We need our own 60 mm Petri dish with a lid, for teaching and food labs that grow cultures on gel and throw the dish away afterwards. They look at the culture through the floor or the lid, so both have to be clear, and I want at least 17 cm² of flat floor with no mark in it. Air has to reach the culture, but dust must not drop in and the gel shouldn't dry out quickly. The gel goes in at about 50 °C, up to 10 ml of it. After that it's the incubator at 37 °C or the fridge at 4 °C. Sterilising is by radiation in the closed sleeve, never in an autoclave.

The labs' racks, microscope holders and grippers are built round a dish body 54 mm across and 13 mm high, so those two sizes are fixed. With the lid on, fingers and grippers need at least 7 mm of bare wall, measured up from the bench. The lid should come off one-handed without dragging the dish along. People pile filled dishes ten high, and no dish may wander more than 2 mm off the one below, or the gripper misses it.

Plan on 10 million a year. I'm aiming for 4 cents a pair before sterilising, and 8 g at most, since labs pay by weight to have them burnt. We make plastic lab ware. Our tools open and shut in a straight line, with no slides, and nobody stands at the line to trim or glue. A robot puts things together, and it can be 1.5 mm off centre.

# The design

**What the dish has to do**

The body is fixed at 54 mm across and 13 mm high, so my freedom is in the wall, the underside and the lid. The heaviest lasting load is the pile of ten. The bottom rim carries nine filled dishes and its own lid. At 7.4 g of plastic and 10 g of gel each, that is 9 × 17.4 + 3 = 160 g, or 1.6 N. That is small. Squeezing fingers ask more of the dish wall; elsewhere clarity, weight and tooling will decide more than strength.

Two pieces are enough: a dish and a lid held on by its own weight. A thread or a snap would need more force to open and could drag the dish along, and it would bring undercuts that a straight-opening tool doesn't like.

**Material and thickness**

Glass is too heavy and too dear to throw away. Polypropylene is hazy. Polycarbonate is clear and tough but costs much more than polystyrene, and at 4 cents a pair that rules it out. Clear medical polystyrene is stiff, takes radiation, and is good for lasting use from -20 to 60 °C, which covers the 50 °C pour. It will not stand an autoclave or solvents, and it is brittle.

I make floor, lid panel and skirt about 0.8 mm thick, and the dish wall about 1.2 mm, because fingers squeeze it. The pair then holds 7.0 cm³, and at 1.05 g/cm³ that is 7.4 g. At 1.0 mm throughout it would come to about 8.1 g, over the limit.

Thermoforming from sheet would be cheap in tools, but every piece has to be cut out of the sheet, and it thins the corners. Injection moulding gives finished edges. At an estimated 6 s a shot, one cavity would need 10 million / 600 = 16,700 hours a year, and a year has 8,760. So each piece gets its own many-cavity tool.

**Getting the plastic in without marking the window**

A gate at the middle of the floor gives the shortest flow but puts a mark where people look. A gate on the outside edge leaves something to trim. I put a hot nozzle at the closed end of each piece, right at its edge, on a 1 mm pip. The flow across the floor and up the far wall is then about 64 mm, or 80 times the floor's thickness, which polystyrene can fill if the mould is vented opposite the gate. The dish wall is 1.5 times as thick as the floor, so the 82 mm half-way round it fill about as fast as 55 mm of floor. Straight across is 52 mm, so at the far side the floor should fill just ahead. That is close, and if the wall wins there, a seam or trapped air marks the window. A quarter of the way round, the wall does lead: its 41 mm count as 27 mm of floor, and straight over the floor it is 37 mm. Plastic turning in from the wall can leave a seam there too, so the filling must be worked out before the tools are cut, and the thickness of floor or wall changed if a seam falls in the window. Then it is to be tested.

On the dish, the pip sits against the inside of a foot ring and ends 0.4 mm above the sole, so it never touches the bench. The clear circle inside the pip is 49.7 mm across, or 19.4 cm². The steel round the nozzle needs room, so a shallow relief bites into the foot's inner flank. It leaves 0.48 mm of the 0.8 mm width, and the sole and the outside run on unbroken.

The foot ring is 0.6 mm high and runs under the wall. It keeps the floor off the bench, where it would scratch. Because only a narrow sole touches, a wet floor clings less.

**A wall that leaves the core**

The dish shrinks onto the core, so I give the inside 1.5° of draft and the outside 0.5°. Over 11.6 mm of wall that difference would thicken the bottom by 0.2 mm. Two outside steps of 0.1 mm, one under the rim band and one at 6 mm height, take it back. The wall stays between 1.12 and 1.22 mm. Both steps widen toward the rim, so the mould still pulls straight. It parts just under the rim's rounding.

**Air in, dust out**

Holes in the lid would let dust fall straight onto the gel. Instead I hold the panel 0.4 mm off the rim and let the skirt hang 4.8 mm down outside the wall. Air goes up between the walls and over the rim; falling dust can't follow. The slit round the rim is 2π × 26.4 × 0.4, about 66 mm² once the ribs are taken off.

Three half-round ribs under the panel set that gap. Three contacts can't rock, and four could. They sit on the lid and run radially, so they work however the lid is turned. The rim's flat is 0.7 mm wide, and with the lid pushed aside it can lie anywhere from 25.1 to 27.7 mm from the lid's axis. The ribs' straight crests run from 24.8 to 27.9 mm, so they always span it.

**How loose the lid is**

Play is pulled two ways: the robot wants more, the pile wants less. I settle on a lid 58 mm outside at the mouth, with 3° of draft on the skirt, which leaves 0.96 mm a side at the rim.

The lid's mouth is rounded R0.5 inside and the rim R0.25, so the two roundings still meet at up to 1.9 mm off centre, where the slope fades to nothing. At the robot's 1.5 mm it is about 35°, which slides as long as friction stays below about 0.7. With sharp edges the catch would be 28.2 - 27 = 1.2 mm, too little. A snugger lid with 0.3 mm of play would catch only about 1.25 mm, even with the roundings.

The skirt's depth comes from the fingers. The lid is 6.7 mm high and its mouth hangs 8.2 mm above the bench. A lid 8.5 mm high would come down to 6.4 mm and break the 7 mm rule.

**Piling them up**

On a plain flat lid nothing would stop the next dish from sliding. A raised ring on the lid, 55 mm across its crown and 0.7 mm high, takes the foot inside it. The foot is 53.4 mm across and has 0.37 mm of play a side, a little less toward the lid's gate pip. Adding the lid's own 0.96 mm, a dish can stand 1.3 mm off the one below.

The foot's sole is at a radius of about 26.3 mm and the rim at 26.4 mm, so the pile's weight goes down close to the walls and not onto the middle of the panel. If all ten lean the same way, the nine above stand 1.33 × 5 = 6.7 mm off on average. The three ribs hold them up to about 12 mm.

The ring is broken for 3.5 mm to make room for the lid's gate pip, which ends 0.4 mm below the crown. Nothing stands on it.

**Putting it together**

There are no bought parts. A robot takes both pieces from their moulds, static is removed, the dish goes down on its foot and the lid is lowered on. Closed dishes are then stacked between guides, sleeved and irradiated. The guides are needed because the stacking ring catches a foot only up to about 0.8 mm off centre, and the robot can be 1.5 mm off. While pouring, a user can lean the lid on the rim with its far edge on the bench, at about 16°.

**Check against the brief**

- Body 54 mm by 13 mm: met.
- Clear flat floor, 17 cm²: met in size, 19.4 cm². That no seam marks it isn't shown; the filling is to be worked out, then tested.
- Bare wall, 7 mm: met, 8.2 mm.
- 10 ml of gel: met, it stands about 4.9 mm deep and the wall is 11.6 mm high inside.
- Dish within 2 mm of the one below: met, 1.3 mm, with the foot down inside the ring.
- Pile of ten: stable on paper. The ribs share 1.6 N, on very small contacts, so marking of the rim is to be tested.
- Robot 1.5 mm off: for the lid, met on paper, with a 35° slope there; the slide itself is to be tested. For stacking closed dishes, missed: the ring catches the foot up to about 0.8 mm off, so the line needs guides.
- Mass, 8 g: met, 7.4 g.
- Lid off one-handed: met when dry. It weighs 0.03 N and nothing grips or seals. With condensate, to be tested.
- Air in, dust out: met by the path. Drying rate to be tested; a lower slit would slow it but pass less air.
- 4 to 50 °C and radiation: met by the material.
- No slides, trimming or glue: met.
- 10 million a year: met with many-cavity tools; the cycle time is to be tested.
- 4 cents: not costed; plastic, machine time, tools and packing are to be priced before release. Polystyrene, thin walls, two pieces and runnerless gates serve it.

There are two more weak spots, and both stay open. A squeeze cracks the dish, and the bare rim is the weakest place. With a 0.8 mm wall I estimate it would take about 6 N there. Fingers reach that easily, and a split rim can cut them and spill a live culture, so the dish wall is 1.2 mm, thickened inward. Strength in bending grows with the square of the thickness, which gives 6 × (1.2 / 0.8)² = 13.5 N, still to be tested. A hard pinch can reach that too, so the buyer must say what pinch the dish has to stand. Before release the wall must be made thicker to suit, or of a tougher clear plastic, and be proved by squeezing open dishes. A thicker wall also gets further ahead of the floor in the mould. The stacking ring is also shallow: a lift of 0.7 mm frees a dish, which makes unstacking easy but gives little hold if the pile is knocked. What knock a pile must survive is a question for the buyer, and the ring must be higher if 0.7 mm is too little for it.

design.py (build123d, millimetres) builds the pieces and their assembly, and ends with product, the parts list, where each made piece names the folder of its shop programs. Its other words: bodies: what moves as one, the first standing still; joints: a tree, each at 0 in the pose drawn; after: joints that move first; loose: taken away before the rest moves; stops: copies that meet at the end of a range; order: each copy with the way it comes from, and how far; show: about six seconds of the product at work; yearly: how many are made in a year; spec: the ratings, loads, sizes and flows of such a product; turn: leaves its place by turning.

FILE: design.py
from math import asin, degrees, radians, sqrt, tan

from build123d import *


PANEL = 0.8  # thickness of the floor and of the lid's top
CORNER_R = 0.3  # inside corners
EDGE_R = 0.2  # crowns of the foot and the stacking ring
ROOT_R = 0.2  # the rings' roots
RING_DRAFT = 10  # flanks of both rings and of what is cut from them

# Each piece is gated at its closed end, off the window, on a pip that its ring shields.
PIP_D = 1.0
PIP_DRAFT = 2
PIP_SUNK = 0.4  # under the ring's crown, so that nothing stands on the gate's stub

# Dish. Its outside is the standard face "dish 60".
DISH_D = 54.0
DISH_H = 13.0
DISH_DRAFT = 0.5
BORE_DRAFT = 1.5  # makes up for the steps outside, so that the wall stays even
RIM_W = 1.2  # and so the wall under it, against squeezing fingers
RIM_R = 0.25  # both edges of the rim
BAND_H = 1.2  # band under the rim
STEP = 0.1  # the outside steps in under the band and again at STEP_Z
STEP_Z = 6.0
FOOT_W = 0.8
FOOT_H = 0.6
RELIEF_D = 1.5  # in the foot's inner flank, for the steel round the gate

# Lid. Its inside is the standard face "dish 60 lid".
LID_D = 58.0
LID_H = 6.7
LID_DRAFT = 3
SKIRT_W = 0.8
LEAD_IN_R = 0.5  # inside the mouth
SHOULDER_R = 0.4  # outside the stacking ring
RING_D = 55.0  # stacking ring, along the middle of its crown: the foot of the next dish stands inside it
RING_W = 0.7
RING_H = 0.7
RING_GAP = 3.5
RIBS = 3
RIB_L = 3.5
VENT = 0.4  # radius of the half-round ribs, and so the gap over the rim

DISH_TURN = -7
PARK_WAY = 142.5  # from the dish toward the lid
PARK_CHORD = 15.5  # from the dish's axis to the line on which the skirt crosses the rim
LID_TURN = -15
HOVER = 4.0  # between rim and skirt while the lid is held over the dish

DISH_R, LID_R, RING_R = DISH_D / 2, LID_D / 2, RING_D / 2
FLOOR_Z = FOOT_H + PANEL
TOP_Z = LID_H - RING_H
CEILING_Z = TOP_Z - PANEL


def wall_r(z, inset=0.0, draft=DISH_DRAFT):
    """Radius of the dish's drafted wall at height z, inset from the rim's outside."""
    return DISH_R - inset - (DISH_H - z) * tan(radians(draft))


def skirt_r(z, inset=0.0):
    """Radius of the lid's drafted skirt at height z, inset from its outside."""
    return LID_R - inset - z * tan(radians(LID_DRAFT))


FOOT_R = wall_r(0, 2 * STEP)
DISH_GATE = Vector(FOOT_R - FOOT_W - PIP_D / 2, 0, PIP_SUNK)
LID_GATE = Vector(RING_R, 0, LID_H - PIP_SUNK)


def at_height(sketch, z):
    """The corners of a half section at height z, from the axis outward."""
    return sketch.vertices().filter_by_position(Axis.Y, z - 0.01, z + 0.01).sort_by(Axis.X)


def make_dish():
    band_z = DISH_H - BAND_H
    with BuildPart() as dish:
        with BuildSketch(Plane.XZ) as section:
            Polygon((0, FOOT_H), (FOOT_R - FOOT_W - FOOT_H * tan(radians(RING_DRAFT)), FOOT_H),
                    (FOOT_R - FOOT_W, 0), (FOOT_R, 0),
                    (wall_r(STEP_Z - STEP, 2 * STEP), STEP_Z - STEP), (wall_r(STEP_Z, STEP), STEP_Z),
                    (wall_r(band_z - STEP, STEP), band_z - STEP), (wall_r(band_z), band_z),
                    (DISH_R, DISH_H), (DISH_R - RIM_W, DISH_H),
                    (wall_r(FLOOR_Z, RIM_W, BORE_DRAFT), FLOOR_Z), (0, FLOOR_Z), align=None)
            fillet(at_height(section, DISH_H), RIM_R)
            fillet(at_height(section, FLOOR_Z)[-1], CORNER_R)
            fillet(at_height(section, FOOT_H)[-1], ROOT_R)
            fillet(at_height(section, 0), EDGE_R)
        revolve(axis=Axis.Z)
        # Relief round the gate: the foot's sole and outside run on unbroken
        with BuildSketch(Plane(DISH_GATE)):
            Circle(RELIEF_D / 2)
        extrude(amount=-PIP_SUNK, taper=-RING_DRAFT, mode=Mode.SUBTRACT)
        # Gate pip, against the inside of the foot
        with BuildSketch(Plane(DISH_GATE)):
            Circle(PIP_D / 2)
        extrude(amount=FOOT_H - PIP_SUNK, taper=-PIP_DRAFT)
    return dish.part


def make_lid():
    ring_root = RING_W / 2 + RING_H * tan(radians(RING_DRAFT))
    with BuildPart() as rib:
        with BuildSketch():
            SlotOverall(RIB_L + SKIRT_W / 2, 2 * VENT)
            split(bisect_by=Plane.XZ)
        revolve(axis=Axis.X)
    with BuildPart() as lid:
        with BuildSketch(Plane.XZ) as section:
            Polygon((0, CEILING_Z), (skirt_r(CEILING_Z, SKIRT_W), CEILING_Z),
                    (LID_R - SKIRT_W, 0), (LID_R, 0), (skirt_r(TOP_Z), TOP_Z),
                    (RING_R + ring_root, TOP_Z), (RING_R + RING_W / 2, LID_H),
                    (RING_R - RING_W / 2, LID_H), (RING_R - ring_root, TOP_Z), (0, TOP_Z), align=None)
            fillet(at_height(section, CEILING_Z)[-1], CORNER_R)
            fillet(at_height(section, 0)[0], LEAD_IN_R)
            fillet(at_height(section, TOP_Z)[1:3], ROOT_R)
            fillet(at_height(section, TOP_Z)[-1], SHOULDER_R)
            fillet(at_height(section, LID_H), EDGE_R)
        revolve(axis=Axis.Z)
        # Vent ribs, rooted in the skirt
        with Locations((0, 0, CEILING_Z)):
            with PolarLocations(skirt_r(CEILING_Z, SKIRT_W) - RIB_L / 2 + SKIRT_W / 4, RIBS):
                add(rib)
        # Gap in the stacking ring
        with BuildSketch(Plane.XY.offset(TOP_Z)):
            with Locations((RING_R, 0)):
                Rectangle(4 * RING_W, RING_GAP)
        extrude(amount=RING_H, taper=-RING_DRAFT, mode=Mode.SUBTRACT)
        # Gate pip
        with BuildSketch(Plane(LID_GATE)):
            Circle(PIP_D / 2)
        extrude(amount=PIP_SUNK - RING_H, taper=-PIP_DRAFT)
    return lid.part


# The parked lid bears on the two ends of the chord, and on the bench.
chord_to_lid = sqrt((LID_R - SKIRT_W + LEAD_IN_R) ** 2 - (DISH_R - RIM_R) ** 2 + PARK_CHORD ** 2)
TILT = degrees(asin(DISH_H / (chord_to_lid + LID_R)))
parked = Rot(0, 0, PARK_WAY) * Pos(PARK_CHORD, 0, DISH_H) * Rot(0, TILT, 0) * Pos(chord_to_lid, 0, 0)

# One swing of the hand takes it from there to level over the dish; then it sinks until the ribs land.
over = Vector(0, 0, DISH_H + HOVER)
about = -parked.y_axis.direction
pivot = (parked.position + over) / 2 + about.cross(over - parked.position) / (2 * tan(radians(TILT / 2)))
SEATED = -(HOVER + CEILING_Z - VENT)

if __name__ == "__main__":
    assembly = Compound(children=[
        Rot(0, 0, DISH_TURN) * make_dish(),  # Dish-1
        parked * Rot(0, 0, LID_TURN) * make_lid(),  # Lid-1
    ])

# The hand feels only weight: nothing springs, rubs or seals, and the vents prevent suction.
LID_N, DISH_N = 0.030, 0.042
LIFT = 20
GRIP_Z = (DISH_H + HOVER + SEATED) / 2  # middle of the wall that the closed lid leaves free for the fingers
lid_grip = (parked * Pos(0, skirt_r(LID_H / 2), LID_H / 2)).position
# All through the swing the hand bears the whole LID_N; SWING_N is its share along the way, at the start and the end.
SWING_N = (0.012, 0.004)


def lid_act(act, joint, start, end, start_n, end_n):
    return {"act": act, "joint": joint, "from": start, "to": end, "grip": "Lid-1", "at": lid_grip, "hold": "Dish-1",
            "by": [], "curve": [[start, start_n], [end, end_n]], "source": "worked"}


product = {
    "name": "Vented Petri dish with lid, 60 mm",
    "yearly": 10_000_000,
    "pieces": {"Dish": {"folder": "dish", "material": "PS medical", "finish": "clear"},
               "Lid": {"folder": "lid", "material": "PS medical", "finish": "clear"}},
    "bodies": {"dish": ["Dish-1"], "lid": ["Lid-1"]},
    "joints": [{"name": "lid", "type": "turn-slide", "on": "dish", "moves": "lid", "at": pivot,
                "axis": [0, 0, 1], "about": about, "range": {"slide": [SEATED, LIFT], "turn": [0, TILT]},
                "after": {"lid.turn": TILT}, "loose": True}],
    "stops": [{"joint": "lid.slide", "at": SEATED, "between": ["Lid-1", "Dish-1"]}],
    "order": [{"put": ["Dish-1"]}, {"put": ["Lid-1"], "from": [0, 0, 1], "travel": LIFT}],
    "show": [{"move": {"lid.turn": TILT}, "seconds": 1.2},
             {"move": {"lid.slide": SEATED}, "seconds": 1},
             {"move": {"lid.slide": SEATED}, "seconds": 0.8},
             {"move": {"lid.slide": LIFT / 2}, "seconds": 1.2},
             {"move": {"lid.slide": 0}, "seconds": 0.6},
             {"move": {"lid.turn": 0}, "seconds": 1.2}],
    "spec": {
        "mates": [["Dish-1", "dish 60"], ["Lid-1", "dish 60 lid"]],
        # The range is for lasting use; unloaded, it keeps its shape to 75 C for a short time
        "wetted": ["Dish-1", "Lid-1"], "meets": ["water"], "range_c": [-20, 60], "grams": 7.4,
        # The lift is of the empty, closed dish. Stacking, turning it over and wrapping it in film
        # move no joint and are left out
        "acts": [lid_act("bring the parked lid over the dish", "lid.turn", 0, TILT, *SWING_N),
                 lid_act("plate lid on", "lid.slide", 0, SEATED, -LID_N, -LID_N),
                 lid_act("plate lid off", "lid.slide", SEATED, LIFT, LID_N, LID_N),
                 lid_act("park the lid on the rim", "lid.turn", TILT, 0, -SWING_N[1], -SWING_N[0]),
                 {"act": "lift", "mate": "dish 60", "from": 0, "to": LIFT, "grip": "Dish-1",
                  "at": [0, -wall_r(GRIP_Z, 2 * STEP), GRIP_Z], "by": [],
                  "curve": [[0, DISH_N + LID_N], [LIFT, DISH_N + LID_N]], "source": "worked"}],
    },
}
